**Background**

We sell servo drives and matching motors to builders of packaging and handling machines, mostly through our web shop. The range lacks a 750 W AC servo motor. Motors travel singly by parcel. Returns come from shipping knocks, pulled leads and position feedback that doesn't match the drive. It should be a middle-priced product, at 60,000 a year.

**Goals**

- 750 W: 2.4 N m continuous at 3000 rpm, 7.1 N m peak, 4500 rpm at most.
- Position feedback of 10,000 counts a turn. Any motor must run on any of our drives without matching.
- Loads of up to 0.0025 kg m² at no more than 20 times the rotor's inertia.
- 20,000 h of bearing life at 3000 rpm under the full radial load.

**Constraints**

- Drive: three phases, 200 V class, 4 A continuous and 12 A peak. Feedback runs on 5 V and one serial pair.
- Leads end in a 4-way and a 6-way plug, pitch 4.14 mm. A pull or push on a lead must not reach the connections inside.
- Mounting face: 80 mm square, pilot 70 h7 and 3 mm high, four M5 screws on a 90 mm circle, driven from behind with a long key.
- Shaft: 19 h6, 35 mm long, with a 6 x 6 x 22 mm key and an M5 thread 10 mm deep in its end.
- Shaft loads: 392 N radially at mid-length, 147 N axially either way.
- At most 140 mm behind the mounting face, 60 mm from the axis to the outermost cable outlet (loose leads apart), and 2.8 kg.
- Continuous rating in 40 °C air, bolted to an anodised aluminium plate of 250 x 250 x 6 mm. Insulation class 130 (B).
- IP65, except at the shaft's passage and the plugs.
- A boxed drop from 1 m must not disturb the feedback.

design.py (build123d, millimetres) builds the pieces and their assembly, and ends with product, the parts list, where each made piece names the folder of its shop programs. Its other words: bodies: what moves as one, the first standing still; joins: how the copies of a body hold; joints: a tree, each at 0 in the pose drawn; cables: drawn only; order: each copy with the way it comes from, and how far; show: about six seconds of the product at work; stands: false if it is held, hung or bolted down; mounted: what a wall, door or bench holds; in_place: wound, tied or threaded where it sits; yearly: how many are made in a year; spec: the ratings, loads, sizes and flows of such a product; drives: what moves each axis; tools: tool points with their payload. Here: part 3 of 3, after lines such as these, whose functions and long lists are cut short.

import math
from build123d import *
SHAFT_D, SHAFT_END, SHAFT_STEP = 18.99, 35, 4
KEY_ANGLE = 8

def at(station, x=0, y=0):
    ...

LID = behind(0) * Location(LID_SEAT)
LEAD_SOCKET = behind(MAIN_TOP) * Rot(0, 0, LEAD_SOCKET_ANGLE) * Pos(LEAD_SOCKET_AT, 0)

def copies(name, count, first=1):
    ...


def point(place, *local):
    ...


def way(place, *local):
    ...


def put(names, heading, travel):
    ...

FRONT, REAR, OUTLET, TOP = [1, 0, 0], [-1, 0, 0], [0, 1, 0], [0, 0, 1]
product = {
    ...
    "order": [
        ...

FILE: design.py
        put("@disc", REAR, 16), put("Dust ring-1", REAR, 16), put("@main board", REAR, 10), put(copies("Board screw", 3), REAR, 10),
        # phasing: direct current from U to V holds the rotor on a pole; the hub is turned until the live encoder's track U switches, and locked
        put("Hub screw-1", REAR, 22),
        # lid, seal and ferrule are on the lead already; its plug is passed through the cover, which hangs open on the cores while it is plugged in
        put("Cover gasket-1", REAR, 25), put("Lead plug-1", way(LEAD_SOCKET, 1, 0, 0), 6), put("Cover-1", REAR, 30), put(copies("Cover screw", 4), REAR, 35),
        put("Lead ferrule-1", way(LID, 0, 0, 1), 8), put("Outlet seal-1", way(LID, 0, 0, 1), 8), put("Outlet lid-1", way(LID, 0, 0, 1), 8), put(copies("Lid screw", 2), way(LID, 0, 0, 1), 12),
        put("Key-1", way(at(0) * Rot(0, 0, KEY_ANGLE), 0, 1, 0), 8), put("Heat sign-1", TOP, 8),
        put(["Power plug-1", *copies("Power pin", 4)], TOP, 20), put(["Encoder plug-1", *copies("Encoder pin", 5)], TOP, 20),
    ],
    "show": [{"move": {"shaft": 90}, "seconds": 0.7}, {"move": {"shaft": 180}, "seconds": 0.7}, {"move": {"shaft": 900}, "seconds": 2.2}, {"move": {"shaft": 0}, "seconds": 2.4}],
    "spec": {
        "grams": 2600, "volts": 200, "watts": 750, "ip": 65,  # watts at the shaft; IP65 except at the shaft's passage and the plugs
        "mates": [["Flange-1", "PCD 90"], ["Shaft-1", "M5"]],
        "loads": [{"on": "Shaft-1", "newtons": 392, "way": [0, 0, -1], "at": point(at(SHAFT_END / 2), 0, 0, 0)}, {"on": "Shaft-1", "newtons": 147, "way": REAR, "at": point(at(SHAFT_END), 0, 0, 0)},
                  {"joint": "shaft", "newton_metres": 7.1}],
    },
}
